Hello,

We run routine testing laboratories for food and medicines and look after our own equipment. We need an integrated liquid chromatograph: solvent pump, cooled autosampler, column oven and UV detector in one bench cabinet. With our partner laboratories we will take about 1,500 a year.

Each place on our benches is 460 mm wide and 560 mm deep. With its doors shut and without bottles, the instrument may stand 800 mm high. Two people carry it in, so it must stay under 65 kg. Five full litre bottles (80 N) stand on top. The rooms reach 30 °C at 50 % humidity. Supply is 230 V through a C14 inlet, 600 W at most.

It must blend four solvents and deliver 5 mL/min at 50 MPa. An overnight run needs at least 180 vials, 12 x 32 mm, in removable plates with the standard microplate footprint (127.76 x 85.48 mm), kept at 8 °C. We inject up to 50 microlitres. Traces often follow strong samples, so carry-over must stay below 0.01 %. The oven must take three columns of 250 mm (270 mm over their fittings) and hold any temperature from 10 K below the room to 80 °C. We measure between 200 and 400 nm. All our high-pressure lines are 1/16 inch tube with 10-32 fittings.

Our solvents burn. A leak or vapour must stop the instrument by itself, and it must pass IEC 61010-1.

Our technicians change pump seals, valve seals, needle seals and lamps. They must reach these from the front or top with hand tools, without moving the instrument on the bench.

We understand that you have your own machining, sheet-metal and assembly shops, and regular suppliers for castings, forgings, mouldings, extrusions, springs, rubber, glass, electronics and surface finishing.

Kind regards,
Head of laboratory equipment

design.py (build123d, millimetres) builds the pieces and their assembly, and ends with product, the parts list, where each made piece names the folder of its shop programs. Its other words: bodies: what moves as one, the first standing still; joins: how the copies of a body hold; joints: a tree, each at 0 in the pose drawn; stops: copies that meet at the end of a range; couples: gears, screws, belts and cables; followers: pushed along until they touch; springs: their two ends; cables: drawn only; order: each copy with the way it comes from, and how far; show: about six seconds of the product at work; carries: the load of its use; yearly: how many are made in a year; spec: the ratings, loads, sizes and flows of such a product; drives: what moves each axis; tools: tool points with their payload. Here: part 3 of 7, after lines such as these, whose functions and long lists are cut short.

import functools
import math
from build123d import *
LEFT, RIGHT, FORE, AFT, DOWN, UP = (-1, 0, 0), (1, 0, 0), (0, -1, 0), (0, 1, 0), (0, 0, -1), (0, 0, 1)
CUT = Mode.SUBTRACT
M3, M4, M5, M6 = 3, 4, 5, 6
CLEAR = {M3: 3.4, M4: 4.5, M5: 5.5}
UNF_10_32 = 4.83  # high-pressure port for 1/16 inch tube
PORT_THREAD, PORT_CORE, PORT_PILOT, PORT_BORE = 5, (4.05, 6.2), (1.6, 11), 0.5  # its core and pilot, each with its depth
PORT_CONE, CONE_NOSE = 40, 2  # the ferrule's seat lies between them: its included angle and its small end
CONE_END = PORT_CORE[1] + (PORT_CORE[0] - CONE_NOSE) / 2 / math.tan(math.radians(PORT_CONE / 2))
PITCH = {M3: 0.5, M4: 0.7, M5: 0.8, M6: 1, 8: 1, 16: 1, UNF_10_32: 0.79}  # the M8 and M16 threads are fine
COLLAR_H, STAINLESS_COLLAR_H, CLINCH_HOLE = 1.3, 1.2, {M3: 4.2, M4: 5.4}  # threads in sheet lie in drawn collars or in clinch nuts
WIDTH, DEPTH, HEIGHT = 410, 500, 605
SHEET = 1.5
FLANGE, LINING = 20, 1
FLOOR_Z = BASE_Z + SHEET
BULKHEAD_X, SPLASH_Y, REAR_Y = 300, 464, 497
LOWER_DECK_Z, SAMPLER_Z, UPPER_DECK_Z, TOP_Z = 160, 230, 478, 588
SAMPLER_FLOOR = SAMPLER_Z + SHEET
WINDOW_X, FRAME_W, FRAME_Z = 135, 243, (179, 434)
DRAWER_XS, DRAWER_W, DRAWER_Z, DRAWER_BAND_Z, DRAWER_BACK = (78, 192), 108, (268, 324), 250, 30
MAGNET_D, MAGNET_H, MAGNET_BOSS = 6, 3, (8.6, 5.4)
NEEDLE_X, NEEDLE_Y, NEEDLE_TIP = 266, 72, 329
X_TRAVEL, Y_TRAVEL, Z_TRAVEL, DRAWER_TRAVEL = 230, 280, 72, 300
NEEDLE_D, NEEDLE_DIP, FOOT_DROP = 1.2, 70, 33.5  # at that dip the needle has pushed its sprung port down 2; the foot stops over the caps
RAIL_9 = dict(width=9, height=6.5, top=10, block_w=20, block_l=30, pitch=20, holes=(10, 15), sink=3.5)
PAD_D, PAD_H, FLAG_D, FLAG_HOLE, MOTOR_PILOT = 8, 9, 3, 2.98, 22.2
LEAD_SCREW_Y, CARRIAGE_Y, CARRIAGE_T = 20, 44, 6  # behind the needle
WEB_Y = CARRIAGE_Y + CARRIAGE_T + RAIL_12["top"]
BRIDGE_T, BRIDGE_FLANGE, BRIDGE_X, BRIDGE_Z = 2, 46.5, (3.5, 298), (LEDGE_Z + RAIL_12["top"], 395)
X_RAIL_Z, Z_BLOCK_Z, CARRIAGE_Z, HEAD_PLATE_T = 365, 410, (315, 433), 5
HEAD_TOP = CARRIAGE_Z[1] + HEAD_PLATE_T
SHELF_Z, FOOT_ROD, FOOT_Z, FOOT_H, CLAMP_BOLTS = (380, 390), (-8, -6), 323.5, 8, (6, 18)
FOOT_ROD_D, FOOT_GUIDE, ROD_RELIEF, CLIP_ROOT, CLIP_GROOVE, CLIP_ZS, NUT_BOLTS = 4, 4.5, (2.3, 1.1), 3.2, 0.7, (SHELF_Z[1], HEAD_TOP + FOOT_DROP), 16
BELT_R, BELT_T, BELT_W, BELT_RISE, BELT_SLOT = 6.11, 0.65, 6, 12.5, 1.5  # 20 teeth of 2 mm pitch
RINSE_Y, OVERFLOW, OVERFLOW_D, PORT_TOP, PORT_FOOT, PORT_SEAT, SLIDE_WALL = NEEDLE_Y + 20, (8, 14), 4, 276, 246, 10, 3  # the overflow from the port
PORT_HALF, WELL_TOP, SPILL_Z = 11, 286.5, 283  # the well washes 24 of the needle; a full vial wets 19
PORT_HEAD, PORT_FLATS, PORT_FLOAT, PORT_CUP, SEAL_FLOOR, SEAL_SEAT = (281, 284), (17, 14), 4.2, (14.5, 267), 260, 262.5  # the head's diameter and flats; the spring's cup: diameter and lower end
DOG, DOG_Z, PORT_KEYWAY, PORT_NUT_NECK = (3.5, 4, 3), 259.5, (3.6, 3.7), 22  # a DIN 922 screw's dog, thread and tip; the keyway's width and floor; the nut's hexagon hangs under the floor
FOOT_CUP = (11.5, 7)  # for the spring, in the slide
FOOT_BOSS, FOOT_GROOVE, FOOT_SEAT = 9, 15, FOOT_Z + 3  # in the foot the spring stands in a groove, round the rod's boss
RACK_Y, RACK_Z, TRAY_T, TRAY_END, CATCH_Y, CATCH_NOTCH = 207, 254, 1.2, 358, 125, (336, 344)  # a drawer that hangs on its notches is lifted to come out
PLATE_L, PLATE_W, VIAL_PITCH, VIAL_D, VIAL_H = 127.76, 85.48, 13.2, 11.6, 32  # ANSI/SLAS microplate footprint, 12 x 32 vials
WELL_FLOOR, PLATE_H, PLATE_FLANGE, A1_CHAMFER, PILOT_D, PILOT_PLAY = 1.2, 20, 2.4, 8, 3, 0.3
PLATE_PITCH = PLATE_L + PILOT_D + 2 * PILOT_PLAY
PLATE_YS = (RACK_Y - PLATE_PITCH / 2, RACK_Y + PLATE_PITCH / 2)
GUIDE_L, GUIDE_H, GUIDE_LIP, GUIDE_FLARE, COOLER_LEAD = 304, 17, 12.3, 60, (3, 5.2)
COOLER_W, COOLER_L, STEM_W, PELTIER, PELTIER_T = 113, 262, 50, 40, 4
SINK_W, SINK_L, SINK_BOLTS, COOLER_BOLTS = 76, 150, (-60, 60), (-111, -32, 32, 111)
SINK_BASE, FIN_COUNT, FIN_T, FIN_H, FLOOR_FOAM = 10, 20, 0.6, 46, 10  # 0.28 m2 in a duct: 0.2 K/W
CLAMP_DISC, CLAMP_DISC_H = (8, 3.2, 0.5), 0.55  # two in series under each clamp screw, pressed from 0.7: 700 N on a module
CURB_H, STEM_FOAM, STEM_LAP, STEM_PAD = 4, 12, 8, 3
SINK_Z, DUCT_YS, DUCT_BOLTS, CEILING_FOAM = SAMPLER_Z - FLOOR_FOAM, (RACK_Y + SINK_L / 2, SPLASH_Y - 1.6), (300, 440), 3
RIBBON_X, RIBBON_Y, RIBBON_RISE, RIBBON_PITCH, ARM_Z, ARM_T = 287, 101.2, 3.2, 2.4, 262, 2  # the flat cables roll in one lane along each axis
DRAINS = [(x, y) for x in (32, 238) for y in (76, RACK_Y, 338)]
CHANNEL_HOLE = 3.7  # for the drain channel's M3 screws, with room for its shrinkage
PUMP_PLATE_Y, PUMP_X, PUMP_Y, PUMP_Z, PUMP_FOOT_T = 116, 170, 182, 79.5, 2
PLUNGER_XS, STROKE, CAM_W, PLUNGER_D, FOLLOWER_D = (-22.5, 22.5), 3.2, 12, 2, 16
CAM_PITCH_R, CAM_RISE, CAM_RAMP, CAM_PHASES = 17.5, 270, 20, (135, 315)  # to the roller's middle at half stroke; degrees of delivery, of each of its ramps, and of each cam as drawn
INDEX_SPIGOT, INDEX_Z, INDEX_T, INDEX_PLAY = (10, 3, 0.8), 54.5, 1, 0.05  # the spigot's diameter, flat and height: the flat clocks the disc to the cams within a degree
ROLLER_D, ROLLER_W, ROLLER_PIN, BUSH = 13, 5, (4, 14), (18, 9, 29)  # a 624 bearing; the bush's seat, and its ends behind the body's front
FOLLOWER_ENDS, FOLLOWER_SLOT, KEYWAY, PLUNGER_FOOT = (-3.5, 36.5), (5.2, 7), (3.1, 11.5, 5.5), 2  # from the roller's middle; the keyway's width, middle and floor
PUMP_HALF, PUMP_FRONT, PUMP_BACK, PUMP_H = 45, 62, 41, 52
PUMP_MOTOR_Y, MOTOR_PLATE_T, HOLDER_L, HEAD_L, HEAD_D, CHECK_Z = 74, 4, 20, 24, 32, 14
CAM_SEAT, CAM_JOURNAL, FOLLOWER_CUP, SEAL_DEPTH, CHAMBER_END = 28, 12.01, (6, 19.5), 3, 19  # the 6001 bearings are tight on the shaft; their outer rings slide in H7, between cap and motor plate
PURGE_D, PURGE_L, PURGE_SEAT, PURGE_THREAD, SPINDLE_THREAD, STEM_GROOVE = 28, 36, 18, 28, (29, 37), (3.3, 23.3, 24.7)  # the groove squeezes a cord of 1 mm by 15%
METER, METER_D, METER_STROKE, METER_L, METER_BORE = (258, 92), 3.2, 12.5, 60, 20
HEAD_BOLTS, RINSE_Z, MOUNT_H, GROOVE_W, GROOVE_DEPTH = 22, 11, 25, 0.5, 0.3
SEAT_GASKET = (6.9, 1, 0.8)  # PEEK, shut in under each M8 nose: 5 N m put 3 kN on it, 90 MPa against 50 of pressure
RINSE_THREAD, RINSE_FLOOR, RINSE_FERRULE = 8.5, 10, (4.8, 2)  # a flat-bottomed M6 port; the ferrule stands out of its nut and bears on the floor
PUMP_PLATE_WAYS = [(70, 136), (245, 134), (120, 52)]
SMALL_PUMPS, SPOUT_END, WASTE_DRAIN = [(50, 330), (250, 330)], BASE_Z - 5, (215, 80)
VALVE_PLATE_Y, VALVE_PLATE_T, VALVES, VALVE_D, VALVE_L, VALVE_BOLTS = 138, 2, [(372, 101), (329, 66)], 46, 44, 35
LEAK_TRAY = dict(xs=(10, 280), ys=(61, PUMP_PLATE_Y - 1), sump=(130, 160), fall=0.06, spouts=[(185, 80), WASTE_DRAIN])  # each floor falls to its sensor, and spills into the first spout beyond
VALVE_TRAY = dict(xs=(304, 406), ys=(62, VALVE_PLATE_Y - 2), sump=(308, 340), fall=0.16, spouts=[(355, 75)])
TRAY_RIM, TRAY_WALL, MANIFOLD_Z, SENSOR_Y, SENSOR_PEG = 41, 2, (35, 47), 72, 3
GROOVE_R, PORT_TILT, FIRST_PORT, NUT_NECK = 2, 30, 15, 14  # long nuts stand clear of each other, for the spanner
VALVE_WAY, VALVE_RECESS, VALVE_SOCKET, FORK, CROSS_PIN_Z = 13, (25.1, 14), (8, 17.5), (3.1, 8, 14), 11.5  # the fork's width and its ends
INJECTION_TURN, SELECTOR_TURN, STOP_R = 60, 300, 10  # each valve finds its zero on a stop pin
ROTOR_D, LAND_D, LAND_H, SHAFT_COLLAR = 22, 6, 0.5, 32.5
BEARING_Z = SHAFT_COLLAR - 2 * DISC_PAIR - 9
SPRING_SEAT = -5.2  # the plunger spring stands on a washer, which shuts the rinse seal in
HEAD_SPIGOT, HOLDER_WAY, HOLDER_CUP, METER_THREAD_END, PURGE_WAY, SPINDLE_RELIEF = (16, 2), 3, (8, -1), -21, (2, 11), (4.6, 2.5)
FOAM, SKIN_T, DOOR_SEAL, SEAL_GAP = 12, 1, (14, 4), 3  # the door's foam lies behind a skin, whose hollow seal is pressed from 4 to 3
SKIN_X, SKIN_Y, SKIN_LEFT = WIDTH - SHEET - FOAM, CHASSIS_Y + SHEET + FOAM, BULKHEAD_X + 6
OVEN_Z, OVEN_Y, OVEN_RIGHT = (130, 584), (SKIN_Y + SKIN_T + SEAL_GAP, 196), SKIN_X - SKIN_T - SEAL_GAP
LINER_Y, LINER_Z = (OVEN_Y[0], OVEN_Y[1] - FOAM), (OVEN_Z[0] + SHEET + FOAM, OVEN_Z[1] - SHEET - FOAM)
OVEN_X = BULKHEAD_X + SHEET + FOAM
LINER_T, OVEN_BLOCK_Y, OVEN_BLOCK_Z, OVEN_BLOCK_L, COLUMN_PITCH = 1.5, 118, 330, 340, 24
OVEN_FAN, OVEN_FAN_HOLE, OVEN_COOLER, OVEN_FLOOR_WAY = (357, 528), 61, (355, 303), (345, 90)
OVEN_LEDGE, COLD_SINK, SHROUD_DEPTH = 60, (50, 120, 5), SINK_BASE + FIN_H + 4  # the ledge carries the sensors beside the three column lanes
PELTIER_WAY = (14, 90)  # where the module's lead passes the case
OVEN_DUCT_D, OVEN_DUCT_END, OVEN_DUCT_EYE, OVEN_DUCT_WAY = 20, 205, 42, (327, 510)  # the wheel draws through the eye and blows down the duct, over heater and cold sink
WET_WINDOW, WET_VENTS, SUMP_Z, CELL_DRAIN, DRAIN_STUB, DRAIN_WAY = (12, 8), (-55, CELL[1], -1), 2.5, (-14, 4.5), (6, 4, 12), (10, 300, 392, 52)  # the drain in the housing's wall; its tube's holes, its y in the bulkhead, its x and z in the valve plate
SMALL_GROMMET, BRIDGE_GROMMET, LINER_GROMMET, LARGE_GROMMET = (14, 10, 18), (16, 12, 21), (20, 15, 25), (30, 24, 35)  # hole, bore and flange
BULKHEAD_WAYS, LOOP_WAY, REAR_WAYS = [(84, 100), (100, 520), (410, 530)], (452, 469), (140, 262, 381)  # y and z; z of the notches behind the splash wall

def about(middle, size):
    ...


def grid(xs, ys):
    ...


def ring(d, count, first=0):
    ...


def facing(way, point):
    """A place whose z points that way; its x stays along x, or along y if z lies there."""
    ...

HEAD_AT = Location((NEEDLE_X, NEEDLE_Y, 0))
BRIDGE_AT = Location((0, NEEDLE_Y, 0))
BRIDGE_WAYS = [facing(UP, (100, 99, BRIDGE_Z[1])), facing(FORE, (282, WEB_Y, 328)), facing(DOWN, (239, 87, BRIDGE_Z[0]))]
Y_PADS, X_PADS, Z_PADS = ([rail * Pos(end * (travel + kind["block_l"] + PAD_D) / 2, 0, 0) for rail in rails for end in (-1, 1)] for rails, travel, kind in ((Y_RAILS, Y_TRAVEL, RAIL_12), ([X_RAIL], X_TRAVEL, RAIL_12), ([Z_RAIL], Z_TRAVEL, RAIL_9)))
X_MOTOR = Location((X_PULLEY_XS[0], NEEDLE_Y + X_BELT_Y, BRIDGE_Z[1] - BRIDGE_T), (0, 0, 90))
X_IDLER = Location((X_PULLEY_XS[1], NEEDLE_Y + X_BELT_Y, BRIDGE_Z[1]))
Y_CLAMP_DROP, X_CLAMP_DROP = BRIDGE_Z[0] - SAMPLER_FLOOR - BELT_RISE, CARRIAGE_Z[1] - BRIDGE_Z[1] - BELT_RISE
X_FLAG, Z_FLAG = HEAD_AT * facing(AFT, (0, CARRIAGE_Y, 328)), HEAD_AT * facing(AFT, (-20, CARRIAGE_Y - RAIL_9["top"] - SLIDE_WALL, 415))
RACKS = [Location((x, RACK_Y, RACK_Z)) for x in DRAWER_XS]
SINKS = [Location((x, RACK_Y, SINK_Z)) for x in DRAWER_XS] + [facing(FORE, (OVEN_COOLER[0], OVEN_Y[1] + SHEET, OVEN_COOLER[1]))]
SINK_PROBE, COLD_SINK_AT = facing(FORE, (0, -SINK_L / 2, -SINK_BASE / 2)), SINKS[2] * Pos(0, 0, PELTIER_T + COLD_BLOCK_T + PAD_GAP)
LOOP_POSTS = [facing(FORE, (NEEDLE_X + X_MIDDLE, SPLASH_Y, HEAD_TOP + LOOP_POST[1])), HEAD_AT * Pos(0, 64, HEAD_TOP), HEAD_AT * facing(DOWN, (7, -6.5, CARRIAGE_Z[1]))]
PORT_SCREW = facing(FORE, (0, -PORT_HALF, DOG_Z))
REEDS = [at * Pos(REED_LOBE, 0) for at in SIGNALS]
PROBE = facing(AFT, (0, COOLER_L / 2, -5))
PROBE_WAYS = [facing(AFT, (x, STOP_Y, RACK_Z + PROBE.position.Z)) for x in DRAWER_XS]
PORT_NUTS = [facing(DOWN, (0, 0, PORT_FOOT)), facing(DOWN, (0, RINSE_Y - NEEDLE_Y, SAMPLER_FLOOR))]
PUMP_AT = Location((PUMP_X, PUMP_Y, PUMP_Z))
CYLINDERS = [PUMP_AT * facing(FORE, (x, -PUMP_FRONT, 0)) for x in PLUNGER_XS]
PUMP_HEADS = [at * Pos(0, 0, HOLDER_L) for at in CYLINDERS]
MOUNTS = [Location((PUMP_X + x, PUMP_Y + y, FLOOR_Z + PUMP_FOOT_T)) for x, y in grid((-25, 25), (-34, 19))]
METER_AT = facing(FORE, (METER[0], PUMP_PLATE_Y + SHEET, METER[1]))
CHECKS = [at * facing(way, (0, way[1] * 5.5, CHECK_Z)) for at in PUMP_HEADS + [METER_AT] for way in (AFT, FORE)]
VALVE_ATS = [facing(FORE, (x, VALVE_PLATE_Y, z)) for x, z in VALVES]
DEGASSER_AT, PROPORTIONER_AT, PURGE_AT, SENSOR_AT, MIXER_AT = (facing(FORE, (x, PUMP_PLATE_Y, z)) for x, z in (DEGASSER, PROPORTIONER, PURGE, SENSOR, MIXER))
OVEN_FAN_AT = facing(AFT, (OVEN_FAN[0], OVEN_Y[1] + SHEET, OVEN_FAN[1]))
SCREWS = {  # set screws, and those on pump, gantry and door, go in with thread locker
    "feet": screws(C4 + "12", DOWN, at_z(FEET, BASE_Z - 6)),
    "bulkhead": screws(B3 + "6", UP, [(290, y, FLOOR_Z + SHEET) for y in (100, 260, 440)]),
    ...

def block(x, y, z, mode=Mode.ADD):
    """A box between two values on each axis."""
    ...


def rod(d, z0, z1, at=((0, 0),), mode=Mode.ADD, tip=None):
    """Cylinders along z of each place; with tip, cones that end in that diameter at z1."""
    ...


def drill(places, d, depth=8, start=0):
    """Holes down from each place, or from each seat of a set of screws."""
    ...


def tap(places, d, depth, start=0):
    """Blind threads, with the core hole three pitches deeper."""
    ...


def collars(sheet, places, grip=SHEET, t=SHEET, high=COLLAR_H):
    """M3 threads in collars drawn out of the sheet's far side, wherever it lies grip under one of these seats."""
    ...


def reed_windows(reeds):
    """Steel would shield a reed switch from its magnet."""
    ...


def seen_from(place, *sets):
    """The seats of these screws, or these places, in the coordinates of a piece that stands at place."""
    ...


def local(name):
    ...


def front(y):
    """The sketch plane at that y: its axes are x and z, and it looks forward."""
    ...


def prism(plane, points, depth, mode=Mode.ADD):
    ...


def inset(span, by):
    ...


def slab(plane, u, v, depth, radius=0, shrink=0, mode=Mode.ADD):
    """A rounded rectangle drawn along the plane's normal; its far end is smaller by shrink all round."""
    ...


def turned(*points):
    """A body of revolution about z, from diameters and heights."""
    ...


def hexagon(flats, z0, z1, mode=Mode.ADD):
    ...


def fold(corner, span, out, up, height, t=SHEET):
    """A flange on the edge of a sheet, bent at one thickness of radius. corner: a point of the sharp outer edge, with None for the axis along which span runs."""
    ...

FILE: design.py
def make_bridge():
    web = (WEB_Y, WEB_Y + BRIDGE_T)
    with BuildPart() as bridge:
        block(BRIDGE_X, web, BRIDGE_Z)
        fold((None, WEB_Y, BRIDGE_Z[0]), BRIDGE_X, DOWN, AFT, BRIDGE_FLANGE, BRIDGE_T)
        fold((None, WEB_Y, BRIDGE_Z[1]), BRIDGE_X, UP, AFT, BRIDGE_FLANGE, BRIDGE_T)
        drill(seen_from(BRIDGE_AT, "y blocks", "x motor", "y clamp", "bridge ribbon"), CLEAR[M3])
        rod(8, 0, BRIDGE_Z[1] - BRIDGE_Z[0], seen_from(BRIDGE_AT, "bridge ribbon"), CUT)  # for the driver
        for name, grip in (("x rail", 3.5), ("x sensor", 2.5), (X_PADS, 0)):
            collars(bridge, seen_from(BRIDGE_AT, name), grip, BRIDGE_T)
        rod(MOTOR_PILOT, -1, 3, seen_from(BRIDGE_AT, [X_MOTOR]), CUT)
        drill(BRIDGE_WAYS, BRIDGE_GROMMET[0], BRIDGE_T)
        with Locations(*seen_from(BRIDGE_AT, [X_IDLER])):
            Box(8, CLEAR[M4], 6, mode=CUT)  # the idler slides here to tension the belt
    return bridge.part


def make_carriage():
    (low, top), step = CARRIAGE_Z, 402
    with BuildPart() as plate:
        prism(front(CARRIAGE_Y + CARRIAGE_T), [(-12, low), (12, low), (12, top), (-28, top), (-28, step), (-12, step - 16)], CARRIAGE_T)
        fillet(plate.edges().filter_by(Axis.Y).filter_by_position(Axis.Z, step - 17, step - 15), 8)
        drill(seen_from(HEAD_AT, "x block"), CLEAR[M3])
        drill(seen_from(HEAD_AT, "x block"), 6, -4)
        drill(seen_from(HEAD_AT, "z rail", "z sensor", Z_PADS), M3, 10)
        drill(seen_from(HEAD_AT, [X_FLAG]), FLAG_HOLE, 1, -8)
        tap(seen_from(HEAD_AT, "head plate"), M3, HEAD_PLATE_T + 8.5)
    return plate.part


def make_head_plate():
    with BuildPart() as plate:
        slab(Plane.XY.offset(CARRIAGE_Z[1]), (-24, 24), (-12, RIBBON_Y + 7), HEAD_PLATE_T, 3)
        drill(seen_from(HEAD_AT, "z motor", "head plate", "x clamp", "head ribbon"), CLEAR[M3])
        drill(seen_from(HEAD_AT, LOOP_POSTS[1:]), M3, HEAD_PLATE_T)
        rod(MOTOR_PILOT, CARRIAGE_Z[1], HEAD_TOP, [(0, LEAD_SCREW_Y)], CUT)
        rod(FOOT_GUIDE, CARRIAGE_Z[1], HEAD_TOP, [FOOT_ROD], CUT)
    return plate.part


SLIDE_BACK = CARRIAGE_Y - RAIL_9["top"]
SLIDE_SECTION = [(-13, SHELF_Z[0]), (SLIDE_BACK, SHELF_Z[0]), (SLIDE_BACK, Z_BLOCK_Z + 15), (SLIDE_BACK - SLIDE_WALL, Z_BLOCK_Z + 15), (SLIDE_BACK - SLIDE_WALL, SHELF_Z[1]), (-13, SHELF_Z[1])]
SLIDE_X = (-24, 12)

def make_needle_slide():
    with BuildPart() as slide:
        prism(Plane.YZ.offset(SLIDE_X[0]), SLIDE_SECTION, SLIDE_X[1] - SLIDE_X[0])
        drill(seen_from(HEAD_AT, "z block", "lead nut"), CLEAR[M3], 11)
        drill(seen_from(HEAD_AT, [Z_FLAG]), FLAG_HOLE, 1, -5)
        rod(9.2, *SHELF_Z, [(0, LEAD_SCREW_Y)], CUT)
        rod(4.1, *SHELF_Z, [FOOT_ROD], CUT)
        drill([facing(DOWN, (*FOOT_ROD, SHELF_Z[0]))], *FOOT_CUP)
        rod(M5, *SHELF_Z, mode=CUT)
    return slide.part


def make_foot_rod():
    top, neck, d, (root, relief) = CLIP_ZS[1] + 2.5, FOOT_Z + FOOT_H, FOOT_ROD_D, ROD_RELIEF
    grooves = [p for z in CLIP_ZS for p in ((d, z), (CLIP_ROOT, z), (CLIP_ROOT, z + CLIP_GROOVE), (d, z + CLIP_GROOVE))]
    with BuildPart() as bar:
        turned((0, neck - 7), (root, neck - 7), (M3, neck - 6.6), (M3, neck - relief), (root, neck - relief), (root, neck), (d, neck), *grooves, (d, top), (0, top))
    return bar.part


def make_vial_foot():
    with BuildPart() as foot:
        with BuildSketch(Plane.XY.offset(FOOT_Z)):
            SlotCenterPoint((FOOT_ROD[0] / 2, FOOT_ROD[1] / 2), (0, 0), 12)
        extrude(amount=FOOT_H)
        rod(FOOT_GROOVE, FOOT_SEAT, FOOT_Z + FOOT_H, [FOOT_ROD], CUT)
        rod(FOOT_BOSS, FOOT_SEAT, FOOT_Z + FOOT_H, [FOOT_ROD])
        rod(M3, FOOT_Z, FOOT_Z + FOOT_H, [FOOT_ROD], CUT)
        rod(NEEDLE_D + 0.5, FOOT_Z, FOOT_Z + FOOT_H, mode=CUT)
    return foot.part


def coil(outer, wire, length):
    with BuildPart() as spring:
        rod(outer, 0, length)
        rod(outer - 2 * wire, 0, length, mode=CUT)
    return spring.part


FOOT_SPRING, PORT_SPRING = (11, 0.8, SHELF_Z[0] + FOOT_CUP[1] - FOOT_SEAT), (14, 1.2, PORT_HEAD[0] - PORT_CUP[1])  # 6 to 13 N; 24 to 33 N
PLUNGER_SPRING = (11, 1.2, PUMP_FRONT - CAM_PITCH_R - FOLLOWER_CUP[1] - PLUNGER_FOOT + SPRING_SEAT)


def make_foot_spring():
    return coil(*FOOT_SPRING)


def make_port_spring():
    return coil(*PORT_SPRING)


def belt_clamp(drop, leg):
    """It hangs from a moving plate; a set screw presses the belt's teeth against the inner cheek of its slot."""
    low, step = -drop - 4, -drop + leg
    with BuildPart() as clamp:
        prism(Plane.YZ.offset(-7), [(-7, 0), (23, 0), (23, step), (7, step), (7, low), (-7, low)], 10)
        fillet(clamp.edges().filter_by(Axis.X).filter_by_position(Axis.Z, step - 1, step + 1).sort_by(Axis.Y)[0], 3.5)
        block((-BELT_SLOT, 0), (-8, 8), (low, -drop + 3.5), CUT)
        tap([facing(LEFT, (-7, 0, -drop))], M3, 6.5)
        tap([Pos(-2, y, 0) for y in CLAMP_BOLTS], M3, 8.5)
    return clamp.part


def make_x_belt_clamp():
    return belt_clamp(X_CLAMP_DROP, 12)


def make_y_belt_clamp():
    with BuildPart() as clamp:
        add(belt_clamp(Y_CLAMP_DROP, 20))
        drill(local("ribbon arm"), M3, 15)
    return clamp.part


def point_hole(places, d, depth):
    """Drilled holes that end in the drill's point."""
    drill(places, d, depth, -0.5)
    rod(d, -depth, -depth - 0.3 * d, places, CUT, tip=0)


def ports(places, reach, bore=PORT_BORE):
    """Coned ports for 1/16 inch capillary, 10-32 UNF; the fine bore runs on to reach."""
    drill(places, UNF_10_32, PORT_THREAD, -1)
    drill(places, *PORT_CORE)
    rod(PORT_CORE[0], -PORT_CORE[1], -CONE_END, places, CUT, tip=CONE_NOSE)
    point_hole(places, *PORT_PILOT)
    drill(places, bore, reach)


def make_port_block():  # the rinse well fills from below and spills into the overflow
    well, xs = RINSE_Y - NEEDLE_Y, (-PORT_HALF, 21)
    with BuildPart() as part:
        slab(Plane.XY.offset(SAMPLER_FLOOR), xs, (-PORT_HALF, well + 10), PORT_TOP - SAMPLER_FLOOR, 2)
        slab(Plane.XY.offset(PORT_TOP), xs, about(well, 20), WELL_TOP - PORT_TOP, 2)
        rod(PORT_SEAT, SAMPLER_FLOOR, PORT_TOP, mode=CUT)
        rod(8, NEEDLE_TIP - Z_TRAVEL - 4, WELL_TOP, [(0, well)], CUT)
        ports(PORT_NUTS[1:], 23, 1.2)
        rod(OVERFLOW_D, SAMPLER_FLOOR, WELL_TOP, [OVERFLOW], CUT)
        with BuildSketch(Plane.XY.offset(SPILL_Z)):
            SlotArc(Edge.make_line((0, well), OVERFLOW), 3)
        extrude(amount=WELL_TOP - SPILL_Z, mode=CUT)
        rod(*PORT_CUP, PORT_TOP, mode=CUT)
        drill([PORT_SCREW], M5, PORT_HALF)
        tap(seen_from(HEAD_AT, "port block"), M4, SHEET + 10)
    return part.part


def make_injection_port():  # it floats on a spring, which sets the force on the needle's seal: 28 N against 14 N of pressure
    low, (neck, top), d, (head, flats), (key, floor) = PORT_FOOT, PORT_HEAD, PORT_SEAT - 0.05, PORT_FLATS, PORT_KEYWAY
    with BuildPart() as port:
        turned((0, low), (9.4, low), (d, low + 1), (d, neck), (head, neck), (head, top), (M6, top), (M6, top - 8), (5, top - 8), (5, SEAL_FLOOR), (0, SEAL_FLOOR))
        for side in (-1, 1):  # a spanner holds it here while its seal or its nut is turned
            block((side * flats / 2, side * head), about(0, head), PORT_HEAD, CUT)
        with BuildSketch(front(-floor)), Locations((0, DOG_Z + PORT_FLOAT / 2)):
            SlotOverall(PORT_FLOAT + DOG[0], key, rotation=90)
        extrude(amount=d, mode=CUT)
        ports(PORT_NUTS[:1], SEAL_FLOOR - low)
    return port.part


def make_guide_screw():  # its dog keeps the port from turning and ends its float
    d, threaded, tip = DOG
    with BuildPart() as screw:
        turned((0, -threaded - tip), (d, -threaded - tip), (d, -threaded), (M5, -threaded), (M5, 0), (6.5, 0), (6.5, 2.2), (5, 2.7), (0, 2.7))
        block(about(0, 0.8), about(0, 7), (1.4, 2.7), CUT)
    return screw.part


def make_needle_seal():
    top = PORT_HEAD[1]
    with BuildPart() as seal:
        turned((0.6, SEAL_FLOOR), (4.9, SEAL_FLOOR), (4.9, top - 6.5), (M6, top - 6.5), (M6, top + 0.5), (1.6, top + 0.5), (1.6, SEAL_SEAT + 1), (0.6, SEAL_SEAT))
        hexagon(8, top + 0.5, top + 3)
        rod(4, top + 3, top, mode=CUT, tip=1.6)
    return seal.part


COOLER_SECTION = [(-COOLER_W / 2, 0), (-COOLER_W / 2, -8), (-STEM_W / 2, -8), (-STEM_W / 2, -20), (STEM_W / 2, -20), (STEM_W / 2, -8), (COOLER_W / 2, -8), (COOLER_W / 2, 0)]


def make_cooling_block():
    with BuildPart() as part:
        prism(front(COOLER_L / 2), COOLER_SECTION, COOLER_L)
        (down, along), nose = COOLER_LEAD, -COOLER_L / 2
        prism(Plane.YZ.offset(-COOLER_W), [(nose, 0), (nose, -down), (nose + along, 0)], 2 * COOLER_W, CUT)  # lead-in for the drawer
        drill(local("coolers") + local("cooler ends"), CLEAR[M3], 20)
        drill(local("cooler ends"), 6.5, -4)
        drill(local("coolers"), CLAMP_DISC[0] + 0.5, 2 * CLAMP_DISC_H, -4)
        drill(seen_from(RACKS[0], "guides")[:6], M3, GUIDE_H + 9)
        point_hole([PROBE], 3.1, 12)
    return part.part


def make_stem_foam():  # closed cells, tight round the cold stem and squeezed on the tray's curb: dew drips outside the curb
    with BuildPart() as collar:
        block(about(0, STEM_W + 2 * STEM_LAP), about(0, COOLER_L + 2 * STEM_LAP), (0, STEM_FOAM))
        block(about(0, STEM_W), about(0, COOLER_L), (0, STEM_FOAM), CUT)
    return collar.part


def make_stem_pad():  # closed cells; it keeps air from the stem's underside, and shuts the floor's hole round the cold block
    with BuildPart() as pad:
        block(about(0, STEM_W + 2), about(0, COOLER_L + 2), (0, STEM_PAD))
        block(about(0, PELTIER), about(0, PELTIER), (0, STEM_PAD), CUT)
        rod(CLEAR[M3], 0, STEM_PAD, grid([0], COOLER_BOLTS[1:3]), CUT)
        rod(8, 0, STEM_PAD, grid([0], COOLER_BOLTS[::3]), CUT)
        rod(6, 0, STEM_PAD, grid([0], (*SINK_BOLTS, DUCT_BOLTS[0] - RACK_Y)), CUT)
    return pad.part


def comb(width, base, xs, thick, high):
    """The section of a plate with fins below it."""
    fins = [p for x in xs for p in ((x - thick / 2, -base), (x - thick / 2, -base - high), (x + thick / 2, -base - high), (x + thick / 2, -base))]
    return [(width / 2, -base), (width / 2, 0), (-width / 2, 0), (-width / 2, -base), *fins]


FIN_PITCH = (SINK_W - FIN_T) / (FIN_COUNT - 1)


def make_heat_sink():
    with BuildPart() as sink:
        block(about(0, SINK_W), about(0, SINK_L), (-SINK_BASE, 0))
        with Locations((0, 0, -SINK_BASE - FIN_H / 2)), GridLocations(FIN_PITCH, 1, FIN_COUNT, 1):
            Box(FIN_T, SINK_L, FIN_H)
        tap([Pos(0, y) for y in (*COOLER_BOLTS[1:3], *SINK_BOLTS)], M3, 7)
        tap(local("shroud left") + local("shroud right"), M3, SHEET + 6)
        point_hole([SINK_PROBE], 3.1, 12)
    return sink.part


GUIDE_SECTION = [(COOLER_W / 2 - x, z) for x, z in ((0, 0), (0, GUIDE_H), (11.5, GUIDE_H), (11.5, GUIDE_LIP), (6.7, GUIDE_LIP), (6.7, 0))]
CATCHES = [Pos(COOLER_W / 2 - 8.7, side * (CATCH_Y - RACK_Y), GUIDE_LIP - 1) for side in (1, -1)]


def make_rack_guide():  # its ends are mitred both ways, and funnel the drawer's flange in and down
    slant = math.tan(math.radians(GUIDE_FLARE))
    with BuildPart() as guide:
        prism(front(GUIDE_L / 2), GUIDE_SECTION, GUIDE_L)
        for end in (-1, 1):
            split(bisect_by=Plane((COOLER_W / 2, end * GUIDE_L / 2, GUIDE_H), z_dir=(slant, -end, slant)), keep=Keep.TOP)
        drill(local("guides"), CLEAR[M3], GUIDE_H)
        rod(1.95, 0, GUIDE_H, CATCHES, CUT)
    return guide.part


def drip_body(wall=0):
    """The drip tray, filled; with wall, the room inside it."""
    with BuildPart() as body:
        slab(Plane.XY.offset(SAMPLER_FLOOR + wall), inset((24, 246), wall * 0.6), inset((67, 347), wall * 0.6), 12 - wall, 4, -8 * (12 - wall) / 12 + wall * 0.5)
    return body.part


COOLER_OPENING = about(RACK_Y, COOLER_L + 3)


def drip_openings():
    """For the cooling blocks, and the drains."""
    with BuildPart() as room:
        for x in DRAWER_XS:
            slab(Plane.XY.offset(SAMPLER_FLOOR), about(x, STEM_W + 3), COOLER_OPENING, 2 + CURB_H, shrink=-0.1)
        rod(5, SAMPLER_Z - 2, SAMPLER_FLOOR + 2, DRAINS, tip=5.2)
    return room.part


def make_drip_tray():
    wall = 2
    with BuildPart() as tray:
        add(drip_body())
        add(drip_body(wall), mode=CUT)
        for x in DRAWER_XS:
            slab(Plane.XY.offset(SAMPLER_FLOOR + wall), about(x, STEM_W + 7), inset(COOLER_OPENING, -1.8), CURB_H, shrink=0.1)
        rod(8.4, SAMPLER_FLOOR, SAMPLER_Z - 2, DRAINS, tip=8.2)
        add(drip_openings(), mode=CUT)
    return tray.part


def channel_body(wall=0):
    """The U-shaped gutter under the drip tray's holes, which falls toward the front; with wall, the room inside it."""
    (left, near), (right, far) = DRAINS[0], DRAINS[-1]
    under = Plane((0, 0, SAMPLER_Z), x_dir=RIGHT, z_dir=DOWN)
    with BuildPart() as body:
        for xs, ys in ((about(left, 15), (near - 8, far + 8)), (about(right, 15), (near - 8, far + 8)), ((left - 7.5, right + 7.5), about(near, 16))):
            slab(under, inset(xs, wall), inset((-ys[1], -ys[0]), wall), 20, shrink=0.4)
        split(bisect_by=Plane((0, near, SAMPLER_Z - 16 + wall), z_dir=(0, -0.025, 1)), keep=Keep.TOP)
    return body.part


DRAIN_SPOUT = (DRAINS[3][0], DRAINS[3][1])


def channel_room():
    with BuildPart() as room:
        add(channel_body(2))
        rod(4, SAMPLER_Z - 26, SAMPLER_Z - 13, [DRAIN_SPOUT], tip=4.4)
    return room.part


def make_drain_channel():
    with BuildPart() as channel:
        add(channel_body())
        for seat in SCREWS["drain"]["seats"]:
            x, y = seat.position.X, seat.position.Y
            block((x - 5, x + 8) if x < WINDOW_X else (x - 8, x + 5), about(y, 12), (SAMPLER_Z - 2, SAMPLER_Z))
        rod(7.4, SAMPLER_Z - 15, SAMPLER_Z - 26, [DRAIN_SPOUT], tip=7)  # for hose of 7 mm bore
        add(channel_room(), mode=CUT)
        drill("drain", CHANNEL_HOLE, 3)
    return channel.part


def make_rack_stop():
    y = TRAY_END + MAGNET_H
    with BuildPart() as stop:
        block((30, 240), (y, y + 22), (SAMPLER_FLOOR, SAMPLER_FLOOR + SHEET))
        fold((None, y, SAMPLER_FLOOR), (30, 240), FORE, UP, 42)
        drill("rack stop", CLEAR[M3])
        drill("rack reeds", CLINCH_HOLE[M3])
        reed_windows(REEDS[:2])
        drill(PROBE_WAYS, SMALL_GROMMET[0])
    return stop.part


PILOT_HOLE = 3.5
PILOTS = grid((-25, 25), (RACK_Y - PLATE_PITCH, RACK_Y, RACK_Y + PLATE_PITCH)) + [(-38.5, y - 63) for y in PLATE_YS]  # they nest each plate; the last two stand in its cut corner


def make_drawer_tray():
    half, floor = PLATE_W / 2 + 0.9 + TRAY_T, RACK_Z + TRAY_T
    with BuildPart() as tray:
        block((-half, half), (DRAWER_BACK, TRAY_END), (RACK_Z, floor))
        for sign, side in ((-1, LEFT), (1, RIGHT)):
            fold((sign * half, None, RACK_Z), (DRAWER_BACK + 6, TRAY_END - 6), side, UP, 11, TRAY_T)
            fold((sign * (half - TRAY_T), None, RACK_Z + 11), (DRAWER_BACK + 6, TRAY_END - 6), UP, side, 5.6, TRAY_T)
        fold((None, DRAWER_BACK, RACK_Z), (-40, 40), FORE, UP, 46, TRAY_T)
        fold((None, TRAY_END, RACK_Z), (-40, 40), AFT, UP, 16, TRAY_T)
        drill(local("drawer fronts"), CLEAR[M3])
        rod(PILOT_HOLE, RACK_Z, floor, PILOTS, CUT)
        block(about(0, COOLER_W), CATCH_NOTCH, (RACK_Z + 11 - 2 * TRAY_T, RACK_Z + 11), CUT)
    return tray.part


def plate_wells():
    """The room for 54 vials, and the holes through which the cooled tray reaches them."""
    with BuildPart() as well:
        slab(Plane.XY.offset(WELL_FLOOR), about(0, VIAL_D + 0.2), about(0, VIAL_D + 0.2), PLATE_H - WELL_FLOOR, 3, -0.2)
        rod(8, 0, WELL_FLOOR)
    return [Pos(*spot.position) * well.part for spot in GridLocations(VIAL_PITCH, VIAL_PITCH, 6, 9)]


def make_vial_plate():  # the corner at A1 is cut
    (left, right), (near, far) = about(0, PLATE_W), about(0, PLATE_L)
    wells = plate_wells()
    with BuildPart() as plate:
        prism(Plane.XY, [(left + A1_CHAMFER, near), (right, near), (right, far), (left, far), (left, near + A1_CHAMFER)], PLATE_FLANGE)
        fillet(plate.edges().filter_by(Axis.Z).sort_by(lambda edge: edge.center().X + edge.center().Y)[2:], 3)
        slab(Plane.XY, about(0, 6 * VIAL_PITCH + 1.6), about(0, 9 * VIAL_PITCH + 1.6), PLATE_H, 4.4, 0.2)
        add(wells, mode=CUT)
    return plate.part


# Pump, from the middle of its camshaft

def make_pump_plate():  # its horn carries the lower deck's corner when the left panel is off
    with BuildPart() as plate:
        prism(front(PUMP_PLATE_Y + SHEET), [(8, FLOOR_Z), (280, FLOOR_Z), (280, 146), (30, 146), (30, LOWER_DECK_Z), (8, LOWER_DECK_Z)], SHEET)
        fold((None, PUMP_PLATE_Y, FLOOR_Z), (8, 280), DOWN, AFT, FLANGE)
        for name in ("pump plate", "degasser", "front units", "mixer", "metering motor"):
            drill(name, CLEAR[M3])
        drill([at * Pos(0, 0, 5) for at in CYLINDERS], 40)
        drill([METER_AT * Pos(0, 0, 5)], HEAD_D + 1)
        with Locations(DEGASSER_AT):
            Box(30, 68, 6, mode=CUT)
        drill([facing(FORE, (x, PUMP_PLATE_Y, z)) for x, z in PUMP_PLATE_WAYS], SMALL_GROMMET[0])
    return plate.part


def leak_body(tray, wall=0):
    """A leak tray, filled; with wall, the room inside it."""
    (left, right), fall = tray["sump"], tray["fall"]
    with BuildPart() as body:
        slab(Plane.XY.offset(TRAY_RIM).reverse(), inset(tray["xs"], wall), inset([-y for y in tray["ys"][::-1]], wall), TRAY_RIM - FLOOR_Z - wall, 5 - wall, 0.04 * (TRAY_RIM - FLOOR_Z - wall))
        for x, lean in ((left, fall), (right, -fall)):
            split(bisect_by=Plane((x, 0, FLOOR_Z + wall), z_dir=(lean, 0, 1)), keep=Keep.TOP)
    return body.part


def leak_room(tray):
    with BuildPart() as room:
        add(leak_body(tray, TRAY_WALL))
        rod(7.2, SPOUT_END, MANIFOLD_Z[0], tray["spouts"], tip=7.7)
        rod(SENSOR_PEG, FLOOR_Z + TRAY_WALL, FLOOR_Z + TRAY_WALL + 5, [(sum(tray["sump"]) / 2, SENSOR_Y)], CUT, tip=SENSOR_PEG - 0.2)
    return room.part


def leak_tray(tray):
    with BuildPart() as part:
        add(leak_body(tray))
        for x in inset(tray["xs"], 8):  # ribs to stand on
            if not tray["sump"][0] < x < tray["sump"][1]:
                slab(Plane.XY.offset(FLOOR_Z), about(x, 1.4), inset(tray["ys"], 6), 12, shrink=-0.15)
        rod(11.5, MANIFOLD_Z[0], SPOUT_END, tray["spouts"], tip=11)
        add(leak_room(tray), mode=CUT)
    return part.part


def make_leak_tray():
    return leak_tray(LEAK_TRAY)


def make_valve_tray():
    return leak_tray(VALVE_TRAY)


FOLLOWERS = [at * Pos(0, 0, CAM_PITCH_R - PUMP_FRONT) for at in CYLINDERS]
KEY_PINS = [at * facing(AFT, (0, KEYWAY[2] + 0.5, KEYWAY[1])) for at in FOLLOWERS]


def make_pump_foot():  # the pump comes out on it, upward
    with BuildPart() as plate:
        slab(Plane.XY.offset(FLOOR_Z), about(PUMP_X, 130), (PUMP_PLATE_Y + FLANGE + 1, 226), PUMP_FOOT_T, 3)
        drill("pump mounts", CLEAR[M4])
        drill("pump foot", CLEAR[M3])
    return plate.part


def make_pump_body():
    with BuildPart() as body:
        slab(Plane.XY.offset(-PUMP_H / 2), (-PUMP_HALF, PUMP_HALF), (-PUMP_FRONT, PUMP_BACK), PUMP_H)
        drill([facing(RIGHT, (PUMP_HALF, 0, 0))], CAM_SEAT, 2 * PUMP_HALF)  # both 6001 seats in one bore
        drill(seen_from(PUMP_AT, CYLINDERS), FOLLOWER_D + 0.5, PUMP_FRONT)
        drill(seen_from(PUMP_AT, CYLINDERS), BUSH[0], BUSH[2])
        rod(FLAG_HOLE, 0, PUMP_H / 2, seen_from(PUMP_AT, KEY_PINS), CUT)
        tap(seen_from(PUMP_AT, "holders"), M4, HOLDER_L - 4.5 + 11)
        tap(seen_from(PUMP_AT, "motor plate"), M4, MOTOR_PLATE_T + 8.5)
        tap(seen_from(PUMP_AT, "bearing cap"), M4, SHEET + 8)
        tap([at * facing(DOWN, (0, 0, MOUNT_H)) for at in seen_from(PUMP_AT, MOUNTS)], M4, 9.5)
    return body.part


CAM_ENDS, CAM_SHOULDER = (-PUMP_HALF - 24, INDEX_Z + INDEX_SPIGOT[2]), PUMP_HALF - 8
CAM_SECTION = [(0, CAM_ENDS[0]), (9, CAM_ENDS[0]), (10, CAM_ENDS[0] + 0.5), (10, -PUMP_HALF - 1), (11, -PUMP_HALF - 1), (CAM_JOURNAL, -PUMP_HALF), (CAM_JOURNAL, -CAM_SHOULDER), (16, -CAM_SHOULDER),
               (16, CAM_SHOULDER), (CAM_JOURNAL, CAM_SHOULDER), (CAM_JOURNAL, INDEX_Z - 0.3), (11.4, INDEX_Z), (INDEX_SPIGOT[0], INDEX_Z), (INDEX_SPIGOT[0], CAM_ENDS[1]), (0, CAM_ENDS[1])]


def cam_lift(turn):
    """A plunger's way from its rear end: steady between two ramps, then a harmonic return."""
    turn %= 360
    if turn > CAM_RISE:
        return STROKE / 2 * (1 + math.cos(math.pi * (turn - CAM_RISE) / (360 - CAM_RISE)))
    starting, ending = min(turn, CAM_RAMP), max(turn - CAM_RISE + CAM_RAMP, 0)
    return STROKE / (CAM_RISE - CAM_RAMP) * (turn - starting + (starting ** 2 - ending ** 2) / (2 * CAM_RAMP))


def cam_outline(phase, step=5):
    """A roller's radius inside the path of the roller's middle."""
    def path(turn):
        return Vector(CAM_PITCH_R - STROKE / 2 + cam_lift(phase + 180 - turn), 0).rotate(Axis.Z, turn)

    return [path(turn) + (path(turn + 0.1) - path(turn - 0.1)).normalized().rotate(Axis.Z, 90) * ROLLER_D / 2 for turn in range(0, 360, step)]


def make_camshaft():  # along z; one head still delivers while the other compresses its liquid, and the motor halves its speed while both deliver
    low, top = CAM_ENDS
    with BuildPart() as shaft:
        turned(*CAM_SECTION)
        for z, phase in zip(PLUNGER_XS, CAM_PHASES):
            with BuildSketch(Plane.XY.offset(z)):
                with BuildLine():
                    Spline(*cam_outline(phase), periodic=True)
                make_face()
            extrude(amount=CAM_W / 2, both=True)
        block((-5, 5), (4.5, 6), (low, -PUMP_HALF - 3), CUT)
        block((-6, 6), (INDEX_SPIGOT[1], 6), (INDEX_Z, top), CUT)
        tap([Pos(0, 0, top)], M4, 9)
    return shaft.part


ROLLER_AXIS = facing(RIGHT, (0, 0, 0))


def make_follower():  # from the middle of its roller; the plunger floats on the floor of its cup
    d, (cup, floor), (low, top), (slot, root), (key, middle, bottom) = FOLLOWER_D - 0.04, FOLLOWER_CUP, FOLLOWER_ENDS, FOLLOWER_SLOT, KEYWAY
    with BuildPart() as follower:
        turned((0, low), (d - 1, low), (d, low + 0.5), (d, top - 0.5), (d - 1, top), (2 * cup, top), (2 * cup, floor), (0, floor))
        block(about(0, slot), (-d, d), (low, root), CUT)
        rod(ROLLER_PIN[0] - 0.02, -d, d, [ROLLER_AXIS], CUT)
        with BuildSketch(front(d)), Locations((0, middle)):
            SlotCenterToCenter(STROKE + 0.8, key, rotation=90)
        extrude(amount=d - bottom, mode=CUT)
    return follower.part


def make_plunger_spring():
    return coil(*PLUNGER_SPRING)


def make_head_holder():
    d, (cup, floor), (seat, depth) = BUSH[0] - 0.05, HOLDER_CUP, HEAD_SPIGOT
    with BuildPart() as holder:
        turned((cup, -4), (d - 1, -4), (d, -3.5), (d, 0), (37, 0), (38, 0.5), (38, HOLDER_L - 0.5), (37, HOLDER_L), (seat, HOLDER_L), (seat, HOLDER_L - depth), (HOLDER_WAY, HOLDER_L - depth), (HOLDER_WAY, floor), (cup, floor))
        drill(local("holders"), CLEAR[M4], HOLDER_L)
        drill(local("holders"), 7.5, -5)
        tap([Pos(*p, HOLDER_L) for p in ring(HEAD_BOLTS, 2)], M4, 7.5)
        rinse = [facing(way, (0, way[1] * 19, RINSE_Z)) for way in (AFT, FORE)]
        drill(rinse, M6, RINSE_THREAD, -1)
        drill(rinse, M6 - PITCH[M6], RINSE_FLOOR)
        drill(rinse, 1, 19)
    return holder.part


def pump_head(plunger):
    seat, depth = HEAD_SPIGOT
    with BuildPart() as head:
        turned((plunger + 4, -depth), (seat - 1, -depth), (seat - 0.05, 0.5 - depth), (seat - 0.05, 0), (HEAD_D - 1, 0), (HEAD_D, 0.5), (HEAD_D, HEAD_L - 1), (HEAD_D - 2, HEAD_L), (0, HEAD_L), (0, CHAMBER_END), (plunger + 0.3, CHAMBER_END), (plunger + 0.3, SEAL_DEPTH), (plunger + 4, SEAL_DEPTH))
        drill(local("heads"), CLEAR[M4], HEAD_L)
        seats = seen_from(PUMP_HEADS[0], CHECKS[:2])
        rod(8, 2, HEAD_D, seats, CUT)
        rod(7, 0, HEAD_D, seats, CUT)
        drill(seats, 1, 5.5)
    return head.part


def make_pump_head():
    return pump_head(PLUNGER_D)


def make_metering_head():
    return pump_head(METER_D)


def make_motor_plate():
    face = -PUMP_HALF - MOTOR_PLATE_T
    with BuildPart() as plate:
        slab(Plane.YZ.offset(face), (-44, PUMP_MOTOR_Y + 31), (-31, 31), MOTOR_PLATE_T, 4)
        with BuildSketch(Plane.YZ.offset(face)), Locations(*[(seat.position.Y, seat.position.Z) for seat in local("motor plate")]):
            SlotCenterToCenter(2.5, CLEAR[M4])  # the plate slides to tension the belt
        extrude(amount=MOTOR_PLATE_T, mode=CUT)
        drill(seen_from(PUMP_AT, "pump motor"), M4, 9)
        drill([facing(LEFT, (face, 0, 0))], 24)
        drill([facing(LEFT, (face, PUMP_MOTOR_Y, 0))], 38.3)
    return plate.part


def make_bearing_cap():
    with BuildPart() as cap:
        block((PUMP_HALF, PUMP_HALF + SHEET), (-26, 26), about(0, PUMP_H))
        fold((PUMP_HALF, -26, None), (-14, 14), FORE, RIGHT, 18)
        drill(local("bearing cap"), CLEAR[M4])
        drill([facing(RIGHT, (PUMP_HALF + SHEET, 0, 0))], 24)
        drill(seen_from(PUMP_AT, "index sensor"), CLINCH_HOLE[M3])
    return cap.part


def make_index_disc():
    d, flat, _ = INDEX_SPIGOT
    with BuildPart() as disc:
        with BuildSketch() as bore:
            Circle(d / 2 + INDEX_PLAY)
            split(bisect_by=Plane.XZ.offset(-flat - INDEX_PLAY))
        rod(40, 0, INDEX_T)
        extrude(bore.sketch, INDEX_T, mode=CUT)
        block((15, 21), (-1, 1), (0, INDEX_T), CUT)
    return disc.part


PURGE_PORTS = [facing(way, (way[0] * PURGE_D / 2, way[1] * PURGE_D / 2, z)) for way, z in ((LEFT, 12), (RIGHT, 12), (AFT, 12), (FORE, PURGE_SEAT + 2.5))]  # the last goes to waste


def make_purge_body():
    with BuildPart() as body:
        turned((0, 0), (PURGE_D - 1, 0), (PURGE_D, 0.5), (PURGE_D, PURGE_L - 1), (PURGE_D - 2, PURGE_L), (M6, PURGE_L), (M6, PURGE_THREAD), (5, PURGE_THREAD), (5, PURGE_SEAT), (PURGE_WAY[0], PURGE_SEAT), PURGE_WAY, (0, PURGE_WAY[1]))
        ports(PURGE_PORTS, PURGE_D / 2)
        tap([facing(DOWN, (*p, 0)) for p in ring(14, 2)], M3, 5.5)
    return body.part


def make_purge_spindle():
    (start, end), (neck, relief), (root, a, b), tip, stem = SPINDLE_THREAD, SPINDLE_RELIEF, STEM_GROOVE, PURGE_SEAT + 1, 4.9
    with BuildPart() as spindle:
        turned((0, tip), (3, tip), (3, a - 1), (stem, a - 1), (stem, a), (root, a), (root, b), (stem, b), (stem, start - 0.6), (M6, start), (M6, end), (neck, end), (neck, end + relief), (18, end + relief), (18, 49), (16, 50), (0, 50))
    return spindle.part


MIXER_L, MIXER_H, CARTRIDGE_L = 50, 16, 20
MIXER_PORT, MIXER_SEAT = facing(FORE, (-3, -MIXER_L / 2, MIXER_H / 2)), facing(AFT, (-3, MIXER_L / 2 - 10.5, MIXER_H / 2))


def make_mixer():  # the union clamps a cartridge of mixing elements between two gaskets
    with BuildPart() as mixer:
        block((-11, 11), about(0, MIXER_L), (0, MIXER_H))
        rod(8, 2, MIXER_L, [MIXER_SEAT], CUT)
        rod(7, -CARTRIDGE_L - SEAT_GASKET[2], 2, [MIXER_SEAT], CUT)
        ports([MIXER_PORT], MIXER_L / 2, 1)
        drill(local("mixer"), M3, MIXER_H + SHEET)
    return mixer.part


METER_PIN = facing(AFT, (0, 5.5, -28))


def make_metering_body():
    with BuildPart() as body:
        slab(Plane.XY.offset(-METER_L), (-21, 21), (-21, 21), METER_L)
        rod(METER_BORE, -METER_L, -10, mode=CUT)
        rod(MOTOR_PILOT, -METER_L, -METER_L + 2.2, mode=CUT)
        drill([Pos()], *HEAD_SPIGOT)
        drill([Pos()], METER_D + 0.8, 10)
        drill(local("metering motor"), 4.5, METER_L + SHEET)
        tap([Pos(*p) for p in ring(HEAD_BOLTS, 2)], M4, 7)
        with BuildSketch(Plane.XZ.offset(-21)), Locations((0, METER_PIN.position.Z - METER_STROKE / 2)):
            SlotOverall(METER_STROKE + FLAG_D, FLAG_D + 0.2, rotation=90)
        extrude(amount=12, mode=CUT)
    return body.part

def make_metering_slide():
    with BuildPart() as slide:
        turned((M6, -44), (19, -44), (19.94, -43.5), (19.94, -11.5), (19, -11), (M5, -11), (M5, METER_THREAD_END), (M6, METER_THREAD_END))
        rod(FLAG_HOLE, -0.8, 8, [METER_PIN], CUT)
    return slide.part


# Rotary valves, along z from their plate

def make_valve_plate():
    xs = (BULKHEAD_X + 3, WIDTH - 6)
    with BuildPart() as plate:
        block(xs, (VALVE_PLATE_Y, VALVE_PLATE_Y + VALVE_PLATE_T), (FLOOR_Z, 127))
        fold((None, VALVE_PLATE_Y, FLOOR_Z), xs, DOWN, AFT, FLANGE, VALVE_PLATE_T)
        drill("valve plate", CLEAR[M3])
        drill("valve motors", CLEAR[M4], 60)
        drill(VALVE_ATS, 25.2)
        drill([facing(FORE, (DRAIN_WAY[2], VALVE_PLATE_Y, DRAIN_WAY[3]))], DRAIN_WAY[0], VALVE_PLATE_T)
        slab(front(VALVE_PLATE_Y + VALVE_PLATE_T), (BULKHEAD_X - 5, BULKHEAD_X + 20), (108, 135), VALVE_PLATE_T, 4, mode=CUT)  # for the loop's line and the leak sensor's lead
    return plate.part


def valve_stop(turn, side):
    """Where a pin stands that the cross pin meets at that turn of the rotor."""
    return Rot(0, 0, turn + side * math.degrees(math.asin(FLAG_D / STOP_R))) * Pos(STOP_R, 0, BEARING_Z - 10.05)


VALVE_STOPS = [valve_stop(0, -1), valve_stop(INJECTION_TURN, 1), valve_stop(SELECTOR_TURN, 1)]
CROSS_PIN = facing(RIGHT, (-6, 0, CROSS_PIN_Z))


def make_valve_housing():
    wide, deep = VALVE_RECESS
    with BuildPart() as housing:
        turned((wide, 0), (VALVE_D - 1, 0), (VALVE_D, 0.5), (VALVE_D, VALVE_L - 0.5), (VALVE_D - 1, VALVE_L), (26.5, VALVE_L), (26.1, VALVE_L - 0.5), (26.1, BEARING_Z + 3), (25.98, BEARING_Z + 2.8), (25.98, BEARING_Z), (VALVE_WAY, BEARING_Z), (VALVE_WAY, deep), (wide, deep))
        drill(local("valve motors"), CLEAR[M4], VALVE_L)
        tap(local("stators"), M4, 7 + 10.5)
        rod(FLAG_HOLE, 0, 11, VALVE_STOPS, CUT)
    return housing.part


ROTOR_Z, DRIVE_PINS = (39, 43), ring(16, 2, 90)
ROTOR_SECTION = [(0, ROTOR_Z[0]), (ROTOR_D, ROTOR_Z[0]), (ROTOR_D, ROTOR_Z[1] - LAND_H), (LAND_D, ROTOR_Z[1] - LAND_H), (LAND_D, ROTOR_Z[1]), (0, ROTOR_Z[1])]


def make_valve_shaft():  # its fork floats on the gearbox's cross pin
    (bore, end), (slot, low, root) = VALVE_SOCKET, FORK
    with BuildPart() as shaft:
        turned((bore, low), (11, low), (11.97, low + 0.5), (11.97, SHAFT_COLLAR), (24, SHAFT_COLLAR), (24, ROTOR_Z[0]), (0, ROTOR_Z[0]), (0, end + 0.5), (bore - 0.2, end + 0.5), (bore - 0.2, end), (bore, end))
        block(about(0, 14), about(0, slot), (low, root), CUT)
        rod(FLAG_HOLE, SHAFT_COLLAR, ROTOR_Z[0], DRIVE_PINS, CUT)
    return shaft.part


def valve_rotor(selector):  # a rotor seal, the valve's wear part
    with BuildPart() as rotor:
        turned(*ROTOR_SECTION)
        rod(FLAG_D + 0.1, *ROTOR_Z, DRIVE_PINS, CUT)
        with BuildSketch(Plane.XY.offset(ROTOR_Z[1]).rotated((0, 0, FIRST_PORT))):
            if selector:
                SlotCenterPoint((GROOVE_R / 2, 0), (0, 0), GROOVE_W)
            else:
                for start in (0, 120, 240):
                    SlotArc(Edge.make_circle(GROOVE_R, start_angle=start, end_angle=start + 60), GROOVE_W)
        extrude(amount=-GROOVE_DEPTH, mode=CUT)
    return rotor.part


def make_injection_rotor():
    return valve_rotor(False)


def make_selector_rotor():
    return valve_rotor(True)


STATOR_TOP, STATOR_FLANGE, PORT_L = 57.4, VALVE_L + 7, 14
STATOR_SECTION = [(0, ROTOR_Z[1]), (26, ROTOR_Z[1]), (26, VALVE_L), (VALVE_D, VALVE_L), (VALVE_D, STATOR_FLANGE - 0.5), (VALVE_D - 1, STATOR_FLANGE), (27, STATOR_FLANGE), (27, 52.5), (10, STATOR_TOP), (0, STATOR_TOP)]
INJECTION_PORTS = [Rot(0, 0, FIRST_PORT + 60 * k) * Location((GROOVE_R, 0, ROTOR_Z[1]), (0, PORT_TILT, 0)) * Pos(0, 0, PORT_L) for k in range(6)]
SELECTOR_PORTS = [*INJECTION_PORTS[:5], Pos(0, 0, STATOR_TOP)]


def valve_stator(places):  # its sealing face is lapped and polished
    with BuildPart() as stator:
        turned(*STATOR_SECTION)
        drill(local("stators"), CLEAR[M4], 10)
        rod(7.5, 0, 10, local("valve motors"), CUT)  # the heads of the motor's screws clock it
        ports(places, PORT_L + 1)
    return stator.part


def make_injection_stator():
    return valve_stator(INJECTION_PORTS)


def make_selector_stator():
    return valve_stator(SELECTOR_PORTS)


# Column oven

def make_oven_case():
    back, right = OVEN_Y[1] + SHEET, WIDTH - SHEET - 2
    with BuildPart() as case:
        block((BULKHEAD_X + SHEET, right), (OVEN_Y[1], back), OVEN_Z)
        fold((BULKHEAD_X + SHEET, OVEN_Y[1], None), inset(OVEN_Z, 6), LEFT, AFT, FLANGE)
        fold((right, back, None), (165, OVEN_Z[1] - 6), RIGHT, FORE, 14.5)
        for z, side in zip(OVEN_Z, (DOWN, UP)):
            fold((None, back, z), (BULKHEAD_X + 6, OVEN_RIGHT), side, FORE, back - OVEN_Y[0])
        drill("oven case", CLEAR[M3])
        drill("oven sink", CLEAR[M3])
        drill("cold sink", CLEAR[M3], 25)
        drill([OVEN_FAN_AT], OVEN_FAN_HOLE)
        collars(case, "hinges", 2)
        collars(case, "oven fan")
        with Locations(SINKS[2]):
            Box(PELTIER + 4, PELTIER + 4, 6, mode=CUT)
            rod(10, -1, 3, [PELTIER_WAY], CUT)
        rod(12, OVEN_Z[0], OVEN_Z[0] + SHEET, [OVEN_FLOOR_WAY], CUT)
    return case.part


def make_oven_liner():
    depth = OVEN_RIGHT - OVEN_X
    with BuildPart() as liner:
        block((OVEN_X, OVEN_X + LINER_T), LINER_Y, LINER_Z)
        fold((OVEN_X, LINER_Y[1], None), inset(LINER_Z, 3.5), AFT, RIGHT, SKIN_X - OVEN_X, LINER_T)
        for z, side in zip(LINER_Z, (DOWN, UP)):
            fold((OVEN_X, None, z), (LINER_Y[0], LINER_Y[1] - 3.5), side, RIGHT, depth, LINER_T)
        drill("oven block", CLEAR[M3], 12)
        drill([OVEN_FAN_AT], OVEN_FAN_HOLE, 20)
        with Locations(COLD_SINK_AT):
            Box(COLD_SINK[0] + 2, COLD_SINK[1] + 2, 6, mode=CUT)
        drill([facing(RIGHT, (OVEN_X + LINER_T, *BULKHEAD_WAYS[1]))], LINER_GROMMET[0])
        rod(12, LINER_Z[0], LINER_Z[0] + LINER_T, [OVEN_FLOOR_WAY], CUT)
        collars(liner, "heater", 2, high=STAINLESS_COLLAR_H)
        collars(liner, "oven duct", LINER_T + OVEN_DUCT_D, high=STAINLESS_COLLAR_H)
    return liner.part


def foam(u, v, holes=(), window=None):  # melamine foam, good to 200 C
    with BuildPart() as sheet:
        block(u, v, (0, FOAM))
        for spot, d in holes:
            rod(d, 0, FOAM, [spot], CUT)
        if window:
            block(about(window[0], PELTIER + 1), about(window[1], PELTIER + 1), (0, FOAM), CUT)
            block(about(window[0] + PELTIER_WAY[0], 8), (window[1], window[1] + PELTIER_WAY[1] + 5), (0, FOAM), CUT)
    return sheet.part


def make_side_foam():
    return foam(LINER_Y, LINER_Z, [((s.position.Y, s.position.Z), 12) for s in SCREWS["oven block"]["seats"]] + [(BULKHEAD_WAYS[1], LARGE_GROMMET[2])])
